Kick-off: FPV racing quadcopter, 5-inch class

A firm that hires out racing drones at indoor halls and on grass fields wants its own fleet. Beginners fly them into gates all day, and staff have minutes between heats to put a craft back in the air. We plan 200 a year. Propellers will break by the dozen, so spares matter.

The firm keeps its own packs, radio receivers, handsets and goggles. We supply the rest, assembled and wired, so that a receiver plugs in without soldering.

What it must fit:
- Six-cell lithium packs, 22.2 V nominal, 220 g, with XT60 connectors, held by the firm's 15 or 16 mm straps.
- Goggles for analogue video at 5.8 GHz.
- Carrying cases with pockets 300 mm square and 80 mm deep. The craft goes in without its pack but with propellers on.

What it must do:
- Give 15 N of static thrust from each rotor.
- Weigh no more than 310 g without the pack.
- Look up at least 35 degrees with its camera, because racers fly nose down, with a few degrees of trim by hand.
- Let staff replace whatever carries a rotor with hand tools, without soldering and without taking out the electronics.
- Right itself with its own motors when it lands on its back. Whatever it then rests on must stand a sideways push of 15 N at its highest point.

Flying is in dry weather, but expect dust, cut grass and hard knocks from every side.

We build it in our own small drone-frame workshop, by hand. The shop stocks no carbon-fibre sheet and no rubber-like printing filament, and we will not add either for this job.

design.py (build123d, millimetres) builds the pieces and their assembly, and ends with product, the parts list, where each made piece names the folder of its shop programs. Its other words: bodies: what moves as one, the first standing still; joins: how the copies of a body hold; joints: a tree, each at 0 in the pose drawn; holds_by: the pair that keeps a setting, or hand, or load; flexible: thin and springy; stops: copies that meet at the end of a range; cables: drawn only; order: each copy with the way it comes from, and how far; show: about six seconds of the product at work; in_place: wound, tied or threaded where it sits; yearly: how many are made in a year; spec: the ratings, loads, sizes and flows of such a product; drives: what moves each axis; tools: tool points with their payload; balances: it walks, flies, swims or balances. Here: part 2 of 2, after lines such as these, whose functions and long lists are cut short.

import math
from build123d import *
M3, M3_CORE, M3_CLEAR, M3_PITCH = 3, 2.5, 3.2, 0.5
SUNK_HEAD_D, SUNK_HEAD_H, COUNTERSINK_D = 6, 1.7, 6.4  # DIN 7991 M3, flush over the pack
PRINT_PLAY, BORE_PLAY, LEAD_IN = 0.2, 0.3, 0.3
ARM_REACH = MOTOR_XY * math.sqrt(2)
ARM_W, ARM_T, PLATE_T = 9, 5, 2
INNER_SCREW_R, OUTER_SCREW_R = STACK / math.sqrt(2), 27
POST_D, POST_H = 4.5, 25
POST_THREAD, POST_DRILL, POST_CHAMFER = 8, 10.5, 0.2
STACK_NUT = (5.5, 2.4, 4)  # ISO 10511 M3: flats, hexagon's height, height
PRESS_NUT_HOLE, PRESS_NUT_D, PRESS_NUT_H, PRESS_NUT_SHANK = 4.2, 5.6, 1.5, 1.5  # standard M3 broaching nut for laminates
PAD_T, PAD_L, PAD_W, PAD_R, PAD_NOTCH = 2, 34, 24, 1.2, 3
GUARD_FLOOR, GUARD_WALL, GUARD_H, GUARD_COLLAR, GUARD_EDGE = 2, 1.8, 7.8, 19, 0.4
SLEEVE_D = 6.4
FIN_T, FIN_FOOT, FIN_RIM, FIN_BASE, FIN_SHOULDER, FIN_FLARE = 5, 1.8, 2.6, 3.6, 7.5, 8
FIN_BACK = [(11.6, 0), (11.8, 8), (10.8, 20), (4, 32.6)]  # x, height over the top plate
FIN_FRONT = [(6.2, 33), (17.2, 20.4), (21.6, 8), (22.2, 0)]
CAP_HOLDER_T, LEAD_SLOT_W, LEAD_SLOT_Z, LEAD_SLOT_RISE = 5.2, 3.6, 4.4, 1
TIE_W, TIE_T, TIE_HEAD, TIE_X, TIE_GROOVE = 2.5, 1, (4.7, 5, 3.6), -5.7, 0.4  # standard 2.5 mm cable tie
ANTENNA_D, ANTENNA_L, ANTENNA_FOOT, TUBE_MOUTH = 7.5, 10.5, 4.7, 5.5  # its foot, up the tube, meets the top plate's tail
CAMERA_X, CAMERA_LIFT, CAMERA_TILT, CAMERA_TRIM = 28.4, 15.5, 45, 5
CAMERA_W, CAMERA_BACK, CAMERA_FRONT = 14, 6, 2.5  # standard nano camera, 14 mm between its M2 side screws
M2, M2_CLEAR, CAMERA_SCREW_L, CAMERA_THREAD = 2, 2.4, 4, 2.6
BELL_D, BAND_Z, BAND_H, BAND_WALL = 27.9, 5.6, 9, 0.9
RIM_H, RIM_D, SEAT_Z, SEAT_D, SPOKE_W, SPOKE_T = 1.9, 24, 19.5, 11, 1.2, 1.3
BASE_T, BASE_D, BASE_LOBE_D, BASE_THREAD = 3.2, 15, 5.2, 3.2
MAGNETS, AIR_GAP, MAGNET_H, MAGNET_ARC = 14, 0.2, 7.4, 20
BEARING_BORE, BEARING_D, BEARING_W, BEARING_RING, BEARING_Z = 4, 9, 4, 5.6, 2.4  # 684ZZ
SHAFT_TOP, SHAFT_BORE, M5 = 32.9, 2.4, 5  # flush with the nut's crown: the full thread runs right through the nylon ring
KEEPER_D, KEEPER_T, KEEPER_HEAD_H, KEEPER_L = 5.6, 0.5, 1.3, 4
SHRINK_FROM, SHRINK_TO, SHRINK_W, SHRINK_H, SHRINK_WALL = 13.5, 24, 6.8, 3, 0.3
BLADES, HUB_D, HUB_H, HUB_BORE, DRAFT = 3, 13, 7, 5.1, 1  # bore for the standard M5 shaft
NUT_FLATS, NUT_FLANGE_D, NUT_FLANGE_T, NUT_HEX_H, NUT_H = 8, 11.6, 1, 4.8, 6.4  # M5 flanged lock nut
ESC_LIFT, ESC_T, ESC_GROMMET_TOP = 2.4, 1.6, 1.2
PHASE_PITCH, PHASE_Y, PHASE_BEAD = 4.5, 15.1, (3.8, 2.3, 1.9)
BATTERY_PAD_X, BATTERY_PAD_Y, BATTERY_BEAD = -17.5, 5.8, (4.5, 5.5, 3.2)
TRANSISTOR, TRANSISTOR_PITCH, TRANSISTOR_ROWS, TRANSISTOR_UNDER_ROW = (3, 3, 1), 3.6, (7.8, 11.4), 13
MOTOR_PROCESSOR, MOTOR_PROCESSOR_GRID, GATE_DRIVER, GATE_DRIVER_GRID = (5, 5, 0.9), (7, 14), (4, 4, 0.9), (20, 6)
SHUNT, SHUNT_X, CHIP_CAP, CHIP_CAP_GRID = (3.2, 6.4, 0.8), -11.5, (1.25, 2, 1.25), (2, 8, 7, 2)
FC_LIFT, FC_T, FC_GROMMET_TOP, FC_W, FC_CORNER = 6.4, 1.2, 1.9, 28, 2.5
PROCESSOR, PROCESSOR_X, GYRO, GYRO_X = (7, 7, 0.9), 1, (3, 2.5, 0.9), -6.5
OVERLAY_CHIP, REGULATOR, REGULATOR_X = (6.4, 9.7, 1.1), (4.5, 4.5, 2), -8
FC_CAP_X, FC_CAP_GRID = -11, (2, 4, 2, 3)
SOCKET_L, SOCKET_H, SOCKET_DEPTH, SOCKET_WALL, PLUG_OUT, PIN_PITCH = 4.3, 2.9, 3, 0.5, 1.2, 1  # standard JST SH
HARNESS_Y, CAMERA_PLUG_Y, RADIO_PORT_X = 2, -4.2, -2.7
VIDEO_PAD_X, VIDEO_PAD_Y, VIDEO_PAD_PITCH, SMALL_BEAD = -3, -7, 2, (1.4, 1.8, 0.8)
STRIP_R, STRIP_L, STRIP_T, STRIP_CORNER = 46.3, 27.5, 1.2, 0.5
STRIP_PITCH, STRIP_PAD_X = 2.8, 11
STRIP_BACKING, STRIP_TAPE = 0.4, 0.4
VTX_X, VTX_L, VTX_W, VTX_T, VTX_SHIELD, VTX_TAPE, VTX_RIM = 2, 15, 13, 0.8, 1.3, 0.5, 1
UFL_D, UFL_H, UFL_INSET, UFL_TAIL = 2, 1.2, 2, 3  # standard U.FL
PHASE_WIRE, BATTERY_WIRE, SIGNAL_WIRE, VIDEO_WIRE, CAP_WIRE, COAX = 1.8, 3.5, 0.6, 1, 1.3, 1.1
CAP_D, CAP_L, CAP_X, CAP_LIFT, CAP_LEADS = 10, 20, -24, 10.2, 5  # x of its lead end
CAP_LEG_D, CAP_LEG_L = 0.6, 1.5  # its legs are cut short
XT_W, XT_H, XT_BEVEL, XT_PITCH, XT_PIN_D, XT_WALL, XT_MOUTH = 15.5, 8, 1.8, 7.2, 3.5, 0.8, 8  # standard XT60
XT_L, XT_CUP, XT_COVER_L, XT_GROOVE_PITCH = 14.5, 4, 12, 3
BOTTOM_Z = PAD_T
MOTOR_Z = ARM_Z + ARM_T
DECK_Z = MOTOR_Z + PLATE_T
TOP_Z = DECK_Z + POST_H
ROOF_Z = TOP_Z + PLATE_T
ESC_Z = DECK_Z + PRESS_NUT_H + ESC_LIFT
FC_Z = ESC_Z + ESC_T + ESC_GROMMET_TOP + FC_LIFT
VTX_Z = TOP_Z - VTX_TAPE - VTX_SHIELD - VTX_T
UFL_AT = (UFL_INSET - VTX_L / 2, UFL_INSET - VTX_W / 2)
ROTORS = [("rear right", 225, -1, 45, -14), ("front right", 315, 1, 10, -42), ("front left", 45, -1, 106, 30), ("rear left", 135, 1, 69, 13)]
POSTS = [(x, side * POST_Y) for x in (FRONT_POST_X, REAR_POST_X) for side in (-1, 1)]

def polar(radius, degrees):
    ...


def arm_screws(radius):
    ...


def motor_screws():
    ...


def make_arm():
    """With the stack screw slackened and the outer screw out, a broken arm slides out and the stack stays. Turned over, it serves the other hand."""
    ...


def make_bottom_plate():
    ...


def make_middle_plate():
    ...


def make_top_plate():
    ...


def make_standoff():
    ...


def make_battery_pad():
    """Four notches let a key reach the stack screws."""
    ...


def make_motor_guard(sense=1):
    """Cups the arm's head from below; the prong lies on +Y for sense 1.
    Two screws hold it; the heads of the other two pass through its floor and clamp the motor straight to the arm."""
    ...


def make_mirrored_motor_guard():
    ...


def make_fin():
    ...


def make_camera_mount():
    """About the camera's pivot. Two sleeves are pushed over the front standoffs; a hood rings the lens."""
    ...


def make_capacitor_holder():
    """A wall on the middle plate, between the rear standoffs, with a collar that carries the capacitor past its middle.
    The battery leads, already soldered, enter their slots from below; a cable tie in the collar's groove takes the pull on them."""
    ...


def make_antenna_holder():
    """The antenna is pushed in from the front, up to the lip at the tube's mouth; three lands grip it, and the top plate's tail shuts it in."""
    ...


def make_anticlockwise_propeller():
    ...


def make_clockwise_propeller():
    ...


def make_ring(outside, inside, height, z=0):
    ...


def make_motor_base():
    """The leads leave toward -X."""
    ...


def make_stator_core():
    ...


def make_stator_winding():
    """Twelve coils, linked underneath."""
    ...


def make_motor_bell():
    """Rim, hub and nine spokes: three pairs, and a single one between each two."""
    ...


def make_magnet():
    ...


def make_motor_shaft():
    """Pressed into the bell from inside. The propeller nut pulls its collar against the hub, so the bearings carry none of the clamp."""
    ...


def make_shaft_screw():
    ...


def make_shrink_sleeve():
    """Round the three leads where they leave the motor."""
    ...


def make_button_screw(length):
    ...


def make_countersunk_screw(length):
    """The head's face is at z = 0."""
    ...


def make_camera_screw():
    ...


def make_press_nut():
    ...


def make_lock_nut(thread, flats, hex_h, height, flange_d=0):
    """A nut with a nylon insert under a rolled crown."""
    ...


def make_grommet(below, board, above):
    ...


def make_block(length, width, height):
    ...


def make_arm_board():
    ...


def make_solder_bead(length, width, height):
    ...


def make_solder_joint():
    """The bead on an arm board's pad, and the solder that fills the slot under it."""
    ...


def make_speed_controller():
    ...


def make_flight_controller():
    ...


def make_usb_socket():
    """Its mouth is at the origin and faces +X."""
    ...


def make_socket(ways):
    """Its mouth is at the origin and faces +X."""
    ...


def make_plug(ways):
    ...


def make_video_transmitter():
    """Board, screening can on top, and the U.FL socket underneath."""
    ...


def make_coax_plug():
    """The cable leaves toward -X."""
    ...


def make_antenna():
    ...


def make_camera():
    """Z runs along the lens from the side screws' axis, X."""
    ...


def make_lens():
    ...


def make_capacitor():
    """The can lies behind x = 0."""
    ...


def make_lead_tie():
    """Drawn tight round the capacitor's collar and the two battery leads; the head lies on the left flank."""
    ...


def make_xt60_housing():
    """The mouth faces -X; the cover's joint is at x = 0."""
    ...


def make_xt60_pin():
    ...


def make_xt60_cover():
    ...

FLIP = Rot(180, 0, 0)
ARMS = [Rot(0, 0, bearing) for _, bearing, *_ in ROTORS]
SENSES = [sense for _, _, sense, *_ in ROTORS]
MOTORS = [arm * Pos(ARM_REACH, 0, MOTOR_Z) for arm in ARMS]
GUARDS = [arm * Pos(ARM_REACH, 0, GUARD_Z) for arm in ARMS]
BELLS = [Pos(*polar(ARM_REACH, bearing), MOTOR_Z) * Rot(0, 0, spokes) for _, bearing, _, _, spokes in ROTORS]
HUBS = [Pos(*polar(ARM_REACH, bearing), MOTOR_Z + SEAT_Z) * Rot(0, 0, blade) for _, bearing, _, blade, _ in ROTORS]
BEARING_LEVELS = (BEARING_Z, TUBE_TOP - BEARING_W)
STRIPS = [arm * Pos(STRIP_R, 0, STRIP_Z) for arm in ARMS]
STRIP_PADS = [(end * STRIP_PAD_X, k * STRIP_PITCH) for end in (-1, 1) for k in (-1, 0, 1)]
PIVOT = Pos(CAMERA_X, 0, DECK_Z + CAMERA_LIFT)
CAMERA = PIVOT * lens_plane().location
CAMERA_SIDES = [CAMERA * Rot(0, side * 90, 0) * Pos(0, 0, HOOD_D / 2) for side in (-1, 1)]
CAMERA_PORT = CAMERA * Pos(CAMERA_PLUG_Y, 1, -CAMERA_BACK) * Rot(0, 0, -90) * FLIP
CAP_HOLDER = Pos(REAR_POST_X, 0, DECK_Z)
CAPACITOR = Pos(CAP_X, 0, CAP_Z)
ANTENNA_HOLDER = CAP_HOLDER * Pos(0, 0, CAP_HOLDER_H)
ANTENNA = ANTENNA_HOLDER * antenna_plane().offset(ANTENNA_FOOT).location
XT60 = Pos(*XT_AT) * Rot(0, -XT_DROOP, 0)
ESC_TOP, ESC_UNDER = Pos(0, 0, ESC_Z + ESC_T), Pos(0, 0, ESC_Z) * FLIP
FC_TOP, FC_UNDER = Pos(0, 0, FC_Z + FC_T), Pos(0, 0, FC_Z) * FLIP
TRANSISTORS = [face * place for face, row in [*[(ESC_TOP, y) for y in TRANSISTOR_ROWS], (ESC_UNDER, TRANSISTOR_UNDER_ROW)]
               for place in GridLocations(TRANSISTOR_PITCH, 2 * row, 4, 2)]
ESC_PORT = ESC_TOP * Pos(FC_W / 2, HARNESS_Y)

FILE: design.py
FC_PORT = FC_UNDER * Pos(FC_W / 2, -HARNESS_Y)
FC_CAMERA_PORT = FC_TOP * Pos(FC_W / 2, CAMERA_PLUG_Y)
RADIO_PORT = FC_TOP * Pos(RADIO_PORT_X, -FC_W / 2) * Rot(0, 0, -90)  # free for the buyer's receiver
VIDEO_PADS = [(VIDEO_PAD_X + k * VIDEO_PAD_PITCH, VIDEO_PAD_Y) for k in range(4)]
VTX = Pos(VTX_X, 0, VTX_Z)
COAX_PORT = VTX * Pos(*UFL_AT)

if __name__ == "__main__":
    arm, guard, mirrored_guard, standoff = make_arm(), make_motor_guard(), make_mirrored_motor_guard(), make_standoff()
    anticlockwise_propeller, clockwise_propeller = make_anticlockwise_propeller(), make_clockwise_propeller()
    screw_8, screw_10, sunk_10, sunk_30 = make_button_screw(8), make_button_screw(10), make_countersunk_screw(10), make_countersunk_screw(30)
    press_nut, stack_nut = make_press_nut(), make_lock_nut(M3, *STACK_NUT)
    propeller_nut = make_lock_nut(M5, NUT_FLATS, NUT_HEX_H, NUT_H, NUT_FLANGE_D)
    base, core, winding, bell, magnet = make_motor_base(), make_stator_core(), make_stator_winding(), make_motor_bell(), make_magnet()
    flux_ring, shaft, shaft_screw = make_ring(BELL_D, BELL_D - 2 * BAND_WALL, BAND_H, BAND_Z), make_motor_shaft(), make_shaft_screw()
    shaft_washer, sleeve = make_ring(KEEPER_D, M3 + 0.1, KEEPER_T, BEARING_Z - KEEPER_T), make_shrink_sleeve()
    outer_ring, inner_ring = make_ring(BEARING_D, BEARING_RING + 0.1, BEARING_W), make_ring(BEARING_RING, BEARING_BORE, BEARING_W)
    arm_board, solder_joint = make_arm_board(), make_solder_joint()
    board_backing, board_tape = make_block(STRIP_L, ARM_W, STRIP_BACKING), make_block(STRIP_L, ARM_W, STRIP_TAPE)
    phase_bead, battery_bead, small_bead = (make_solder_bead(*size) for size in (PHASE_BEAD, BATTERY_BEAD, SMALL_BEAD))
    transistor, motor_processor, gate_driver, chip_capacitor = (make_block(*size) for size in (TRANSISTOR, MOTOR_PROCESSOR, GATE_DRIVER, CHIP_CAP))
    lower_grommet, upper_grommet = make_grommet(ESC_LIFT, ESC_T, ESC_GROMMET_TOP), make_grommet(FC_LIFT, FC_T, FC_GROMMET_TOP)
    harness_plug, camera_plug, xt60_pin = make_plug(8), make_plug(3), make_xt60_pin()
    camera_screw, stack = make_camera_screw(), arm_screws(INNER_SCREW_R)

    assembly = Compound(children=[
        Pos(0, 0, BOTTOM_Z) * make_bottom_plate(),  # Bottom plate-1
        *[motor * (Pos(0, 0, -ARM_T) if sense > 0 else FLIP) * arm for motor, sense in zip(MOTORS, SENSES)],  # Arm
        Pos(0, 0, MOTOR_Z) * make_middle_plate(),  # Middle plate-1
        *[Pos(x, y, DECK_Z) * press_nut for x, y in arm_screws(OUTER_SCREW_R) + stack],  # Press nut
        *[Pos(x, y, BOTTOM_Z) * FLIP * sunk_10 for x, y in arm_screws(OUTER_SCREW_R)],  # Arm screw
        *[Pos(x, y, BOTTOM_Z) * FLIP * sunk_30 for x, y in stack],  # Stack screw
        Pos(0, 0, BOTTOM_Z - PAD_T) * make_battery_pad(),  # Battery pad-1
        *[Pos(x, y, DECK_Z) * standoff for x, y in POSTS],  # Standoff
        *[Pos(x, y, MOTOR_Z) * FLIP * screw_8 for x, y in POSTS],  # Standoff screw
        Pos(0, 0, TOP_Z) * make_top_plate(),  # Top plate-1
        Pos(0, 0, ROOF_Z) * make_fin(),  # Fin-1
        *[Pos(x, y, ROOF_Z + FIN_FOOT) * screw_10 for x, y in POSTS[:2]],  # Fin screw
        *[Pos(x, y, ROOF_Z) * screw_8 for x, y in POSTS[2:]],  # Top screw
        *[place * guard for place in GUARDS[1::2]],  # Motor guard
        *[place * mirrored_guard for place in GUARDS[::2]],  # Mirrored motor guard
        *[place * Pos(x, sense * y, GUARD_FLOOR) * FLIP * screw_8 for place, sense in zip(GUARDS, SENSES) for x, y in motor_screws()[1::2]],  # Motor screw
        *[place * Pos(x, sense * y) * FLIP * screw_10 for place, sense in zip(GUARDS, SENSES) for x, y in motor_screws()[::2]],  # Guard screw
        *[motor * base for motor in MOTORS],  # Motor base
        *[motor * core for motor in MOTORS],  # Stator core
        *[motor * winding for motor in MOTORS],  # Stator winding
        *[motor * Pos(0, 0, z) * outer_ring for motor in MOTORS for z in BEARING_LEVELS],  # Bearing outer ring
        *[place * Pos(0, 0, z) * inner_ring for place in BELLS for z in BEARING_LEVELS],  # Bearing inner ring
        *[place * bell for place in BELLS],  # Motor bell
        *[place * flux_ring for place in BELLS],  # Flux ring
        *[place * Rot(0, 0, k * 360 / MAGNETS) * magnet for place in BELLS for k in range(MAGNETS)],  # Magnet
        *[place * shaft for place in BELLS],  # Motor shaft
        *[place * shaft_washer for place in BELLS],  # Shaft washer
        *[place * shaft_screw for place in BELLS],  # Shaft screw
        *[motor * sleeve for motor in MOTORS],  # Shrink sleeve
        *[hub * anticlockwise_propeller for hub in HUBS[1::2]],  # Anticlockwise propeller
        *[hub * clockwise_propeller for hub in HUBS[::2]],  # Clockwise propeller
        *[hub * Pos(0, 0, HUB_H) * propeller_nut for hub in HUBS],  # Propeller nut
        *[strip * Pos(0, 0, -STRIP_BACKING - STRIP_TAPE) * board_tape for strip in STRIPS],  # Board tape
        *[strip * Pos(0, 0, -STRIP_BACKING) * board_backing for strip in STRIPS],  # Board backing
        *[strip * arm_board for strip in STRIPS],  # Arm board
        *[strip * Pos(x, y, STRIP_T) * solder_joint for strip in STRIPS for x, y in STRIP_PADS],  # Solder joint
        Pos(0, 0, ESC_Z) * make_speed_controller(),  # Speed controller-1
        *[place * transistor for place in TRANSISTORS],  # Transistor
        *[ESC_UNDER * place * motor_processor for place in GridLocations(*MOTOR_PROCESSOR_GRID, 2, 2)],  # Motor processor
        *[ESC_UNDER * place * gate_driver for place in GridLocations(*GATE_DRIVER_GRID, 2, 2)],  # Gate driver
        ESC_TOP * Pos(SHUNT_X, 0) * make_block(*SHUNT),  # Current shunt-1
        *[ESC_TOP * place * chip_capacitor for place in GridLocations(*CHIP_CAP_GRID)],  # Chip capacitor
        *[ESC_TOP * place * Rot(0, 0, 90) * phase_bead for place in GridLocations(PHASE_PITCH, 2 * PHASE_Y, 6, 2)],  # Phase terminal
        *[ESC_TOP * Pos(BATTERY_PAD_X, side * BATTERY_PAD_Y) * battery_bead for side in (-1, 1)],  # Battery terminal
        ESC_PORT * make_socket(8),  # Speed controller socket-1
        *[Pos(x, y, ESC_Z - ESC_LIFT) * lower_grommet for x, y in stack],  # Lower grommet
        Pos(0, 0, FC_Z) * make_flight_controller(),  # Flight controller-1
        FC_TOP * Pos(PROCESSOR_X, 0) * make_block(*PROCESSOR),  # Processor-1
        FC_TOP * Pos(GYRO_X, 0) * make_block(*GYRO),  # Gyro-1
        FC_UNDER * Pos(PROCESSOR_X, 0) * make_block(*OVERLAY_CHIP),  # Overlay chip-1
        FC_UNDER * Pos(REGULATOR_X, 0) * make_block(*REGULATOR),  # Regulator-1
        *[FC_TOP * Pos(FC_CAP_X, 0) * place * chip_capacitor for place in GridLocations(*FC_CAP_GRID)],  # Decoupling capacitor
        FC_TOP * Pos(0, FC_W / 2) * Rot(0, 0, 90) * make_usb_socket(),  # USB socket-1
        FC_PORT * make_socket(8),  # Harness socket-1
        RADIO_PORT * make_socket(6),  # Receiver socket-1
        FC_CAMERA_PORT * make_socket(3),  # Camera lead socket-1
        *[FC_TOP * Pos(x, y) * small_bead for x, y in VIDEO_PADS],  # Video terminal
        *[Pos(x, y, FC_Z - FC_LIFT) * upper_grommet for x, y in stack],  # Upper grommet
        *[FC_TOP * Pos(x, y, FC_GROMMET_TOP) * stack_nut for x, y in stack],  # Stack nut
        *[port * harness_plug for port in (ESC_PORT, FC_PORT)],  # Harness plug
        *[port * camera_plug for port in (FC_CAMERA_PORT, CAMERA_PORT)],  # Camera plug
        PIVOT * make_camera_mount(),  # Camera mount-1
        CAMERA * make_camera(),  # Camera-1
        CAMERA * make_lens(),  # Lens-1
        CAMERA_PORT * make_socket(3),  # Camera socket-1
        *[side * camera_screw for side in CAMERA_SIDES],  # Camera screw
        VTX * make_video_transmitter(),  # Video transmitter-1
        Pos(VTX_X, 0, TOP_Z - VTX_TAPE) * make_block(VTX_L - 2 * VTX_RIM, VTX_W - 2 * VTX_RIM, VTX_TAPE),  # Transmitter tape-1
        COAX_PORT * make_coax_plug(),  # Coax plug-1
        ANTENNA_HOLDER * make_antenna_holder(),  # Antenna holder-1
        ANTENNA * make_antenna(),  # Antenna-1
        CAP_HOLDER * make_capacitor_holder(),  # Capacitor holder-1
        CAPACITOR * make_capacitor(),  # Capacitor-1
        CAP_HOLDER * Pos(TIE_X, 0, CAP_LIFT) * make_lead_tie(),  # Lead tie-1
        XT60 * make_xt60_housing(),  # XT60 housing-1
        *[XT60 * Pos(0, side * XT_PITCH / 2) * xt60_pin for side in (-1, 1)],  # XT60 pin
        XT60 * make_xt60_cover(),  # XT60 cover-1
    ])


# ---------------------------------------------------------------- wiring

LEAD_PITCH, LEAD_ROOT, LEAD_Z = 1.9, (-7.8, 3.9), 1.1  # motor leads side by side; where they leave the winding; over a pad
FRONT_ARCH = [(13, 18.4, 3.8), (14.6, 17.2, 2.9), (16.7, 16.3, 1.3)]  # where each phase wire turns in, from the speed controller's top
REAR_ARCH = [(13.4, 19.1, 4), (15.3, 17.8, 3.5), (17.3, 16.9, 1.6)]
PHASE_LANDING = [(0.4, 0.5), (0.1, 0.7), (0.1, 0.3)]  # how each comes in to its terminal: inward, downward
HARNESS_LOOP_Y, VIDEO_LOOP_Y, VIDEO_LOOP_R = 2.8, 9, 3
# The stowed slack: x, z and heading of each point, and the coax's coil under the top plate
HARNESS_LOOP = [((20.5, 21.5), (1, -0.6)), ((24.4, 15.6), (0, -1)), ((20.9, 12), (-1, 0)), ((17.8, 15.2), (0, 1))]
CAMERA_LOOP = [((17.6, 24), (0, -1)), ((16.8, 15), (0, -1)), ((20.3, 11.7), (1, 0)), ((25.8, 16.4), (0.25, 1))]
COIL_X, COIL_R, COIL_Z, COIL_DROP = -15.5, 5.5, 33.8, 2
BLACK, GREY, WHITE, RED = "black rubber", "#8a8a8e rubber", "#f0efe8 rubber", "#d9281e rubber"  # silicone insulation
ORANGE, YELLOW, GREEN = "#ee7418 rubber", "#ecd20c rubber", "#2a9a48 rubber"


def way(place, point, heading, body="frame"):
    """A cable's point and heading, given in a part's own coordinates."""
    at = (place * Pos(*point)).position
    ahead = (place * Pos(*point) * Pos(*heading)).position - at
    return [body, list(at), list(ahead.normalized())]


def cable(diameter, finish, *points):
    return {"d": diameter, "finish": finish, "through": list(points)}


def pin(port, ways, k, outward=1, body="frame"):
    return way(port, (PLUG_OUT, (k - (ways - 1) / 2) * PIN_PITCH, SOCKET_H / 2), (outward, 0, 0), body)


def motor_lead(n, k):
    """From the winding, through the shrink sleeve, to an outer pad of the arm board."""
    return cable(PHASE_WIRE, BLACK,
                 way(MOTORS[n], (LEAD_ROOT[0], k * LEAD_PITCH, LEAD_ROOT[1]), (-1, 0, -0.9)),
                 way(MOTORS[n], (-SHRINK_FROM, k * LEAD_PITCH, SHRINK_H / 2), (-1, 0, 0)),
                 way(MOTORS[n], (-SHRINK_TO, k * LEAD_PITCH, SHRINK_H / 2), (-1, 0, 0)),
                 way(STRIPS[n], (STRIP_L / 2 + 3, k * STRIP_PITCH, STRIP_T + LEAD_Z + 0.4), (-1, 0, 0)),
                 way(STRIPS[n], (STRIP_PAD_X + PHASE_BEAD[0] / 2, k * STRIP_PITCH, STRIP_T + LEAD_Z), (-1, 0, -0.15)))


def phase_wire(n, k):
    """From an inner pad of the arm board to the speed controller's edge; wire 0 runs outermost, to the pad nearest the middle."""
    end, side = (math.copysign(1, v) for v in polar(1, ROTORS[n][1]))
    (x, y, z), (inward, downward) = (FRONT_ARCH if end > 0 else REAR_ARCH)[k], PHASE_LANDING[k]
    pad = way(STRIPS[n], (-STRIP_PAD_X - PHASE_BEAD[0] / 2, (1 - k) * end * side * STRIP_PITCH, STRIP_T + LEAD_Z), (-1, 0, 0.4))
    terminal = way(ESC_TOP, (end * ((0.5 + k) * PHASE_PITCH + 0.5), side * PHASE_Y, LEAD_Z + 0.5), (-end, -side * inward, -downward))
    return cable(PHASE_WIRE, BLACK, pad, way(ESC_TOP, (end * x, side * y, z), Vector(terminal[1]) - Vector(pad[1])), terminal)


def battery_lead(side, finish):
    """Through its slot in the capacitor holder, and under the cable tie."""
    return cable(BATTERY_WIRE, finish,
                 way(ESC_TOP, (BATTERY_PAD_X - BATTERY_BEAD[0] / 2, side * BATTERY_PAD_Y, BATTERY_WIRE / 2), (-1, 0, -0.55)),
                 way(CAP_HOLDER, (-SLEEVE_D / 2, side * BATTERY_PAD_Y, LEAD_SLOT_Z), (-1, 0, 0)),
                 way(CAP_HOLDER, (TIE_X - TIE_W, side * BATTERY_PAD_Y, LEAD_SLOT_Z), (-1, 0, 0)),
                 way(XT60, (XT_COVER_L, side * XT_PITCH / 2, 0), (-1, 0, 0)),
                 way(XT60, (XT_CUP, side * XT_PITCH / 2, 0), (-1, 0, 0)))


def capacitor_wire(side, finish):
    """A silicone tail from a leg to the battery terminal, sleeved over its joint: it gives as the speed controller moves on its grommets."""
    return cable(CAP_WIRE, finish, way(CAPACITOR, (CAP_LEG_L, side * CAP_LEADS / 2, 0), (1, 0, 0)),
                 way(ESC_TOP, (BATTERY_PAD_X + 1, side * (BATTERY_PAD_Y - 1), BATTERY_BEAD[2]), (1, side * 0.7, -0.5)))


def stowed(loop, y):
    return [way(Pos(), (x, y, z), (ahead, 0, up)) for (x, z), (ahead, up) in loop]


def harness_wire(k, finish):
    """27 mm long, so that it is plugged once both boards are seated; the loop lies behind the camera's chin."""
    return cable(SIGNAL_WIRE, finish, pin(FC_PORT, 8, 7 - k), *stowed(HARNESS_LOOP, HARNESS_LOOP_Y + (k - 3.5) * PIN_PITCH), pin(ESC_PORT, 8, k, -1))


def camera_wire(k, finish):
    """32 mm long; its loop lets the camera tilt, and the mount rise off the standoffs."""
    return cable(SIGNAL_WIRE, finish, pin(FC_CAMERA_PORT, 3, k), *stowed(CAMERA_LOOP, CAMERA_PLUG_Y + (k - 1) * PIN_PITCH), pin(CAMERA_PORT, 3, 2 - k, -1, "camera"))


def coax():
    """60 mm long, with one turn stowed: the top plate lifts off and lies open without pulling on the plug."""
    coil = [way(Pos(COIL_X, 0, COIL_Z - COIL_DROP * k / 4) * Rot(0, 0, -90 * k), (0, -COIL_R, 0), (-1, 0, 0)) for k in range(5)]
    return cable(COAX, GREY, way(COAX_PORT, (-UFL_TAIL, 0, -UFL_H), (-1, 0, 0)), *coil,
                 way(ANTENNA, (0, 0, -ANTENNA_FOOT), (0, 0, 1)), way(ANTENNA, (0, 0, 0), (0, 0, 1)))


def video_wire(k, finish):
    """Runs under the transmitter and back to its far edge: the slack lets the top plate be laid open."""
    x, y = VIDEO_PADS[k]
    high = VTX_T + VIDEO_WIRE
    low = high - 2 * VIDEO_LOOP_R
    return cable(VIDEO_WIRE, finish, way(FC_TOP, (x, y, SMALL_BEAD[2]), (0, 0, 1)), way(Pos(0, 0, VTX_Z), (x, y + 4, low + 1), (0, 1, 0)),
                 way(Pos(0, 0, VTX_Z), (x, VIDEO_LOOP_Y, low), (0, 1, 0)), way(Pos(0, 0, VTX_Z), (x, VIDEO_LOOP_Y + VIDEO_LOOP_R, low + VIDEO_LOOP_R), (0, 0, 1)),
                 way(Pos(0, 0, VTX_Z), (x, VIDEO_LOOP_Y, high), (0, -1, 0)), way(Pos(0, 0, VTX_Z), (x, (VTX_W - VTX_RIM) / 2, high - VIDEO_WIRE / 2), (0, -1, -0.3)))


# Rails and circuits; the wires are soldered where they end on a terminal, board or pin
# - Battery, 22.2 V (25.2 V full): the buyer's six-cell pack, XT60, two 14 AWG leads, the speed controller's rear terminals; the 680 uF
#   capacitor lies across them on two 24 AWG tails. The bridges step the voltage down, so the pack gives less than the phases carry:
#   4 x 240 W, 43 A, at rated torque, within the plug's 60 A; 4 x 620 W, 112 A, in bursts of a second or two, the speed controller's current limit.
# - Motors 1 to 4, 40 A peak each: one 45 A bridge each of the speed controller, three 20 AWG wires, the arm board, the motor's leads.
#   They have no brake and no encoder: the bridges brake them and read their back EMF.
# - Battery, 0.5 A, ground, four throttle signals, current and telemetry: the eight-way harness to the flight controller, with the gyro.
# - 5 V, 2 A from the flight controller's regulator: camera (three-way lead, 0.1 A) and transmitter (four wires, 0.4 A), coax to the antenna.
# - No switch, fuse or stop button: disarming or a lost link stops the bridges, and pulling the XT60 cuts everything.
cables = [
    *[motor_lead(n, k) for n in range(4) for k in (-1, 0, 1)],
    *[phase_wire(n, k) for n in range(4) for k in range(3)],
    *[lead(side, colour) for lead in (battery_lead, capacitor_wire) for side, colour in ((-1, BLACK), (1, RED))],
    *[harness_wire(k, colour) for k, colour in enumerate([RED, BLACK, WHITE, WHITE, WHITE, WHITE, YELLOW, GREEN])],
    *[camera_wire(k, colour) for k, colour in enumerate([RED, BLACK, YELLOW])],
    *[video_wire(k, colour) for k, colour in enumerate([ORANGE, WHITE, RED, BLACK])],
    coax(),
]


# ---------------------------------------------------------------- product

def copies(piece, count, first=1):
    return [f"{piece}-{first + k}" for k in range(count)]


def made(folder, material, finish):
    return {"folder": folder, "material": material, "finish": finish}


def bought(name, material, finish, grams, *threads):
    return {"bought": name, "material": material, "finish": finish, "grams": grams, **({"threads": list(threads)} if threads else {})}


def thread(male, diameter, pitch, start, end):
    return {"male": male, "d": diameter, "pitch": pitch, "from": list(start), "to": list(end)}


def stator_parts(n):
    return [f"{piece}-{n + 1}" for piece in ("Motor base", "Stator core", "Stator winding")] + copies("Bearing outer ring", 2, 2 * n + 1)


def rotor_parts(n):
    return ([f"{piece}-{n + 1}" for piece in ("Motor bell", "Flux ring", "Motor shaft", "Shaft washer", "Shaft screw")]
            + copies("Bearing inner ring", 2, 2 * n + 1) + copies("Magnet", MAGNETS, MAGNETS * n + 1))


def put(names, heading=None, travel=20):
    return {"put": names, **({"from": list(heading), "travel": travel} if heading else {})}


def heading(place, local):
    return way(place, (0, 0, 0), local)[2]


ABOVE, BELOW, AHEAD, BEHIND = (0, 0, 1), (0, 0, -1), (1, 0, 0), (-1, 0, 0)
CARBON, PRINT, BLACK_PRINT, SMOKE = "phenolic laminate", "PETG", "#2a2a2d plastic", "#34322e clear"
MOTOR = "brushless outrunner motor 2207, 1950 KV, 6S, 40 A, shaft M5"
ESC = "four-in-one brushless speed controller 45 A, 6S, 20 x 20"
FC = "F722 flight controller with gyro, overlay and 5 V 2 A regulator, 6S, 20 x 20"
CAM = "nano analog FPV camera 14 mm, 5 V 0.5 W"
XT = "XT60 plug with cover, 60 A"
AERIAL = "5.8 GHz stubby antenna on coax with U.FL plug"
PROPELLERS = [f"{'Anticlockwise' if sense > 0 else 'Clockwise'} propeller-{n // 2 + 1}" for n, sense in enumerate(SENSES)]
ESC_PARTS = ["Speed controller-1", "Speed controller socket-1", "Current shunt-1", *copies("Transistor", 24), *copies("Motor processor", 4),
             *copies("Gate driver", 4), *copies("Phase terminal", 12), *copies("Battery terminal", 2), *copies("Chip capacitor", 14)]
FC_PARTS = ["Flight controller-1", "Processor-1", "Gyro-1", "Overlay chip-1", "Regulator-1", "USB socket-1", "Harness socket-1", "Receiver socket-1",
            "Camera lead socket-1", *copies("Video terminal", 4), *copies("Decoupling capacitor", 6)]
CAMERA_PARTS = ["Camera-1", "Lens-1", "Camera socket-1"]
THRUST, STRAP_PULL, FIN_PUSH = 15, 27, 15  # newtons: a rotor; the pack at full thrust; three times the flying weight, as it rights itself on its fin


def spin(turns):
    return {f"{name} rotor": sense * turns * 360 for name, _, sense, *_ in ROTORS}


product = {
    "name": "5-inch FPV racing quadcopter",
    "yearly": 200,
    "pieces": {
        "Bottom plate": made("bottom_plate", CARBON, "#262628 plastic"),
        "Arm": made("arm", CARBON, "#262628 plastic"),
        "Middle plate": made("middle_plate", CARBON, "#262628 plastic"),
        "Top plate": made("top_plate", CARBON, "#38383c plastic"),
        "Standoff": {**made("standoff", "aluminium 7075-T6", "black anodised"),
                     "threads": [thread(False, M3, M3_PITCH, (0, 0, 0), (0, 0, POST_THREAD)), thread(False, M3, M3_PITCH, (0, 0, POST_H), (0, 0, POST_H - POST_THREAD))]},
        "Battery pad": made("battery_pad", "rubber", "black rubber"),
        "Motor guard": made("motor_guard", PRINT, BLACK_PRINT),
        "Mirrored motor guard": made("mirrored_motor_guard", PRINT, BLACK_PRINT),
        "Fin": made("fin", PRINT, BLACK_PRINT),
        "Camera mount": made("camera_mount", PRINT, BLACK_PRINT),
        "Antenna holder": made("antenna_holder", PRINT, BLACK_PRINT),
        "Capacitor holder": made("capacitor_holder", PRINT, BLACK_PRINT),
        "Anticlockwise propeller": made("anticlockwise_propeller", "PC", SMOKE),
        "Clockwise propeller": made("clockwise_propeller", "PC", SMOKE),
        "Arm board": made("arm_board", "FR4", "black plastic"),
        "Press nut": bought("knurled broaching press nut M3 for laminate, 4.2 hole", "steel", "steel", 0.3, thread(False, M3, M3_PITCH, (0, 0, PRESS_NUT_H), (0, 0, -PRESS_NUT_SHANK))),
        # Frame and motor screws go in with thread locker, at 0.6 N m; those that bear on a print get 0.15 N m at most
        "Arm screw": bought("countersunk socket screw DIN 7991 M3x10", "steel", "blackened steel", 0.6, thread(True, M3, M3_PITCH, (0, 0, -SUNK_HEAD_H), (0, 0, -10))),
        "Stack screw": bought("countersunk socket screw DIN 7991 M3x30, fully threaded", "steel", "nickel", 1.5, thread(True, M3, M3_PITCH, (0, 0, -SUNK_HEAD_H), (0, 0, -30))),
        "Standoff screw": {"bought": "ISO7380 M3x8"},
        "Top screw": {"bought": "ISO7380 M3x8", "finish": "nickel"},
        "Fin screw": {"bought": "ISO7380 M3x10", "finish": "nickel"},
        "Motor screw": {"bought": "ISO7380 M3x8"},
        "Guard screw": {"bought": "ISO7380 M3x10"},
        "Stack nut": {"bought": "ISO10511 M3"},
        "Camera screw": {"bought": "ISO4762 M2x4", "finish": "blackened steel"},
        # The nut clamps the hub on the bell's textured seat with 750 N, which carries five times the peak torque; the seat is drawn smooth
        "Propeller nut": bought("low flanged nylon-insert lock nut M5", "steel", "#7c7a68 steel", 1.9, thread(False, M5, 0.8, (0, 0, 0), (0, 0, NUT_H - 0.4))),
        "Motor base": bought(MOTOR, "aluminium 7075", "#14966a anodised", 2.6, *[thread(False, M3, M3_PITCH, (x, y, 0), (x, y, BASE_THREAD)) for x, y in motor_screws()]),
        "Stator core": bought(MOTOR, "electrical steel", "#24352e paint", 7.8),
        "Stator winding": bought(MOTOR, "copper", "copper", 4.6),
        "Bearing outer ring": bought(MOTOR, "bearing steel", "steel", 0.6),
        "Bearing inner ring": bought(MOTOR, "bearing steel", "steel", 0.35),
        "Motor bell": bought(MOTOR, "aluminium 7075", "#2fbf8f anodised", 2.4),
        "Flux ring": bought(MOTOR, "steel", "white paint", 5.4),
        "Magnet": bought(MOTOR, "neodymium", "nickel", 0.4),
        "Motor shaft": bought(MOTOR, "titanium", "steel", 1.6, thread(True, M5, 0.8, (0, 0, SEAT_Z + 5), (0, 0, SHAFT_TOP))),
        "Shaft washer": bought(MOTOR, "brass", "brass", 0.07),
        "Shaft screw": bought(MOTOR, "steel", "blackened steel", 0.4),
        "Shrink sleeve": bought("heat-shrink sleeve 5 mm", "rubber", "black rubber", 0.1),
        "Board tape": bought("double-sided acrylic foam tape 0.4 mm, for 150 C, 230 C briefly", "foam", "black rubber", 0.07),
        "Board backing": bought("glass-epoxy insulating strip 0.4 mm, with silicone adhesive for 260 C", "FR4", "#6b6648 plastic", 0.18),
        "Solder joint": bought("solder Sn99Cu1", "tin", "tin", 0.12),
        "Speed controller": bought(ESC, "FR4", "#33361f plastic", 7),
        "Transistor": bought(ESC, "epoxy", "black plastic", 0.03),
        "Motor processor": bought(ESC, "epoxy", "black plastic", 0.06),
        "Gate driver": bought(ESC, "epoxy", "black plastic", 0.04),
        "Current shunt": bought(ESC, "copper", "nickel", 0.12),
        "Phase terminal": bought(ESC, "tin", "tin", 0.07),
        "Battery terminal": bought(ESC, "tin", "tin", 0.35),
        "Chip capacitor": bought(ESC, "ceramic", "#b08a62 plastic", 0.02),
        "Speed controller socket": bought(ESC, "PA6", "#efe9d2 plastic", 0.15),
        "Lower grommet": bought("silicone stack grommet M3 for a 4 mm hole, 5 high", "silicone", "black rubber", 0.08),
        "Flight controller": bought(FC, "FR4", "#3d3024 plastic", 3.2),
        "Processor": bought(FC, "epoxy", "black plastic", 0.15),
        "Gyro": bought(FC, "epoxy", "black plastic", 0.02),
        "Overlay chip": bought(FC, "epoxy", "black plastic", 0.15),
        "Regulator": bought(FC, "ferrite", "dark grey plastic", 0.25),
        "USB socket": bought(FC, "stainless steel", "steel", 0.5),
        "Harness socket": bought(FC, "PA6", "#efe9d2 plastic", 0.15),
        "Receiver socket": bought(FC, "PA6", "#efe9d2 plastic", 0.12),
        "Video terminal": bought(FC, "tin", "tin", 0.01),
        "Decoupling capacitor": bought(FC, "ceramic", "#b08a62 plastic", 0.02),
        "Camera lead socket": bought(FC, "PA6", "#efe9d2 plastic", 0.07),
        "Upper grommet": bought("silicone stack grommet M3 for a 4 mm hole, 9.5 high", "silicone", "#ecd20c rubber", 0.16),
        "Harness plug": bought("JST SH plug, 8 way", "PA6", "white plastic", 0.1),
        "Camera plug": bought("JST SH plug, 3 way", "PA6", "white plastic", 0.05),
        "Camera": bought(CAM, "ABS", "#1c1c1f plastic", 4.4, *[thread(False, M2, 0.4, (side * CAMERA_W / 2, 0, 0), (side * (CAMERA_W / 2 - CAMERA_THREAD), 0, 0)) for side in (-1, 1)]),
        "Lens": bought(CAM, "glass", "#10161c clear", 0.3),
        "Camera socket": bought(CAM, "PA6", "#efe9d2 plastic", 0.07),
        "Video transmitter": bought("nano 5.8 GHz video transmitter, 5 V 2 W", "FR4", "#b9a84a plastic", 1.1),
        "Transmitter tape": bought("double-sided acrylic foam tape 0.5 mm, for 120 C", "foam", "black rubber", 0.05),
        "Coax plug": bought("U.FL plug", "brass", "gold", 0.05),
        "Antenna": bought(AERIAL, "ABS", "#1c1c1f plastic", 1.5),
        "Capacitor": bought("low-ESR electrolytic capacitor 680 uF 35 V, 10 x 20", "aluminium", "#33332f plastic", 2.8),

        "Lead tie": {**bought("nylon ratchet tie 2.5 wide, 100 long, 80 N", "PA6", "black plastic", 0.2), "flexible": True},
        "XT60 housing": bought(XT, "PA6", "#f5b02a plastic", 1.3),
        "XT60 pin": bought(XT, "brass", "gold", 1.1),
        "XT60 cover": bought(XT, "PA6", "#4a4b50 plastic", 0.8),
    },
    "bodies": {
        "frame": ["Bottom plate-1"],
        **{name: [*rotor_parts(n), PROPELLERS[n], f"Propeller nut-{n + 1}"] for n, (name, *_) in enumerate(ROTORS)},
        "camera": [*CAMERA_PARTS, "Camera plug-2", *copies("Camera screw", 2)],
    },
    "joins": [
        *[[nut, "Middle plate-1", "press"] for nut in copies("Press nut", 8)],
        ["Battery pad-1", "Bottom plate-1", "glue"],
        *[[f"{lower}-{n}", f"{upper}-{n}", "glue"] for n in range(1, 5)
          for lower, upper in (("Arm", "Board tape"), ("Board tape", "Board backing"), ("Board backing", "Arm board"))],
        *[["Camera mount-1", post, "press"] for post in copies("Standoff", 2)],
        *[[holder, post, "press"] for holder in ("Capacitor holder-1", "Antenna holder-1") for post in copies("Standoff", 2, 3)],
        ["Antenna-1", "Antenna holder-1", "press"],
        *[[joint, f"Arm board-{k // 6 + 1}", "solder"] for k, joint in enumerate(copies("Solder joint", 24))],
        ["Transmitter tape-1", "Top plate-1", "glue"], ["Transmitter tape-1", "Video transmitter-1", "glue"],
        ["Harness plug-1", "Speed controller socket-1", "press"], ["Harness plug-2", "Harness socket-1", "press"],
        ["Camera plug-1", "Camera lead socket-1", "press"], ["Camera plug-2", "Camera socket-1", "press"],
        ["Coax plug-1", "Video transmitter-1", "press"],
        ["Capacitor-1", "Capacitor holder-1", "glue"], ["Lead tie-1", "Capacitor holder-1", "tie"],
    ],
    "joints": [
        *[{"name": f"{name} rotor", "type": "hinge", "on": "frame", "moves": name, "at": [*polar(ARM_REACH, bearing), MOTOR_Z], "axis": [0, 0, 1]} for name, bearing, *_ in ROTORS],
        {"name": "camera tilt", "type": "hinge", "on": "frame", "moves": "camera", "at": list(PIVOT.position), "axis": [0, -1, 0],
         "range": [-CAMERA_TRIM, CAMERA_TRIM], "holds_by": ["Camera-1", "Camera mount-1"]},
    ],
    "stops": [{"joint": "camera tilt", "at": end * CAMERA_TRIM, "between": ["Camera-1", "Camera mount-1"]} for end in (-1, 1)],
    # 4.9 mN m an ampere: 20 A steady, 37 A peak, which gives 15 N at about 27,000 rpm standing still; 30,000 rpm in flight
    "drives": [{"joint": f"{name} rotor", "by": [f"Stator core-{n + 1}", f"Motor bell-{n + 1}"], "rated": 0.1, "peak": 0.18, "speed": 180000, "brake": False}
               for n, (name, *_) in enumerate(ROTORS)],
    "tools": [{"on": "Battery pad-1", "at": [0, 0, BOTTOM_Z - PAD_T], "payload_kg": 0.22}],  # the pack lies against the pad and hangs by its strap from the bottom plate
    "balances": True,
    "cables": cables,
    "order": [
        put(["Middle plate-1"]),
        put(copies("Press nut", 8), ABOVE),
        put(copies("Standoff", 4), ABOVE),
        put(copies("Standoff screw", 4), BELOW),
        # The deck stands upside down on its standoffs. The stack screws, run in loosely, join the plates and are the arms' pilots;
        # each arm slides in until its fork seats and gets its outer screw at once; then all eight are tightened
        put(["Bottom plate-1"], BELOW),
        put(copies("Stack screw", 4), BELOW, 40),
        *[step for n, arm in enumerate(ARMS, 1) for step in (put([f"Arm-{n}"], heading(arm, (1, 0, 0)), 30), put([f"Arm screw-{n}"], BELOW))],
        put(copies("Motor guard", 2) + copies("Mirrored motor guard", 2), BELOW),
        *[put(stator_parts(n) + rotor_parts(n), ABOVE) for n in range(4)],
        put(copies("Motor screw", 8) + copies("Guard screw", 8), BELOW),
        put(copies("Shrink sleeve", 4), ABOVE),
        # Each arm board gets its backing and its solder on the bench, and only then its tape
        *[step for n in range(1, 5) for step in (
            {"group": f"arm board {n}", "steps": [put([f"Arm board-{n}"]), put([f"Board backing-{n}"], BELOW), put(copies("Solder joint", 6, 6 * n - 5), ABOVE),
                                                 put([f"Board tape-{n}"], BELOW)]},
            put([f"@arm board {n}"], ABOVE))],
        # Capacitor and battery lead are soldered on the bench, in the open; the holder is pushed over the can afterwards
        {"group": "speed controller", "steps": [put(ESC_PARTS), put(copies("Lower grommet", 4), BELOW), put(["Capacitor-1"], BEHIND),
                                                put(["Capacitor holder-1"], BEHIND, 30), put(["XT60 housing-1", "XT60 cover-1", *copies("XT60 pin", 2)], BEHIND),
                                                {"put": ["Lead tie-1"], "in_place": "tied"}]},
        put(["@speed controller"], ABOVE, 40),
        {"group": "flight controller", "steps": [put(FC_PARTS), put(copies("Upper grommet", 4), BELOW)]},
        put(["@flight controller"], ABOVE, 30),
        put(copies("Stack nut", 4), ABOVE),
        put(copies("Harness plug", 2), AHEAD),
        {"group": "antenna", "steps": [put(["Antenna holder-1"]), put(["Antenna-1"], heading(ANTENNA, BELOW), 30)]},
        put(["@antenna"], ABOVE),
        {"group": "camera", "steps": [put(CAMERA_PARTS), put(["Camera plug-2"], heading(CAMERA_PORT, (1, 0, 0)))]},
        {"group": "nose", "steps": [put(["Camera mount-1"]), put(["@camera"], heading(CAMERA, BELOW), 30),
                                    *[put([screw], heading(side, ABOVE), 10) for screw, side in zip(copies("Camera screw", 2), CAMERA_SIDES)]]},
        put(["@nose"], ABOVE, 40),
        {"put": ["Camera plug-1"], "path": [[SOCKET_DEPTH + BORE_PLAY, 0, 0], [0, 0, 15]]},
        {"group": "roof", "steps": [put(["Top plate-1"]), put(["Transmitter tape-1"], BELOW), put(["Video transmitter-1"], BELOW), put(["Coax plug-1"], BELOW)]},
        put(["@roof"], ABOVE, 15),
        put(["Fin-1"], ABOVE),
        put(copies("Fin screw", 2) + copies("Top screw", 2), ABOVE),
        put(["Battery pad-1"], BELOW),
        put(PROPELLERS, ABOVE),
        put(copies("Propeller nut", 4), ABOVE),
    ],
    "show": [
        {"move": {"camera tilt": -CAMERA_TRIM}, "seconds": 0.5},
        {"move": {"camera tilt": CAMERA_TRIM}, "seconds": 0.7},
        {"move": spin(1), "seconds": 1.5},
        {"move": spin(9), "seconds": 3.5, "steady": True},
    ],
    "spec": {
        "grams": 275,
        "volts": 22.2,
        "loads": [*[{"on": f"Motor base-{n}", "newtons": THRUST, "way": [0, 0, 1]} for n in range(1, 5)],
                  {"on": "Bottom plate-1", "newtons": STRAP_PULL, "way": [0, 0, -1]},
                  {"on": "Fin-1", "newtons": FIN_PUSH, "way": [0, 1, 0], "at": [FIN_FRONT[0][0], 0, ROOF_Z + FIN_BACK[-1][1]]}],
    },
}
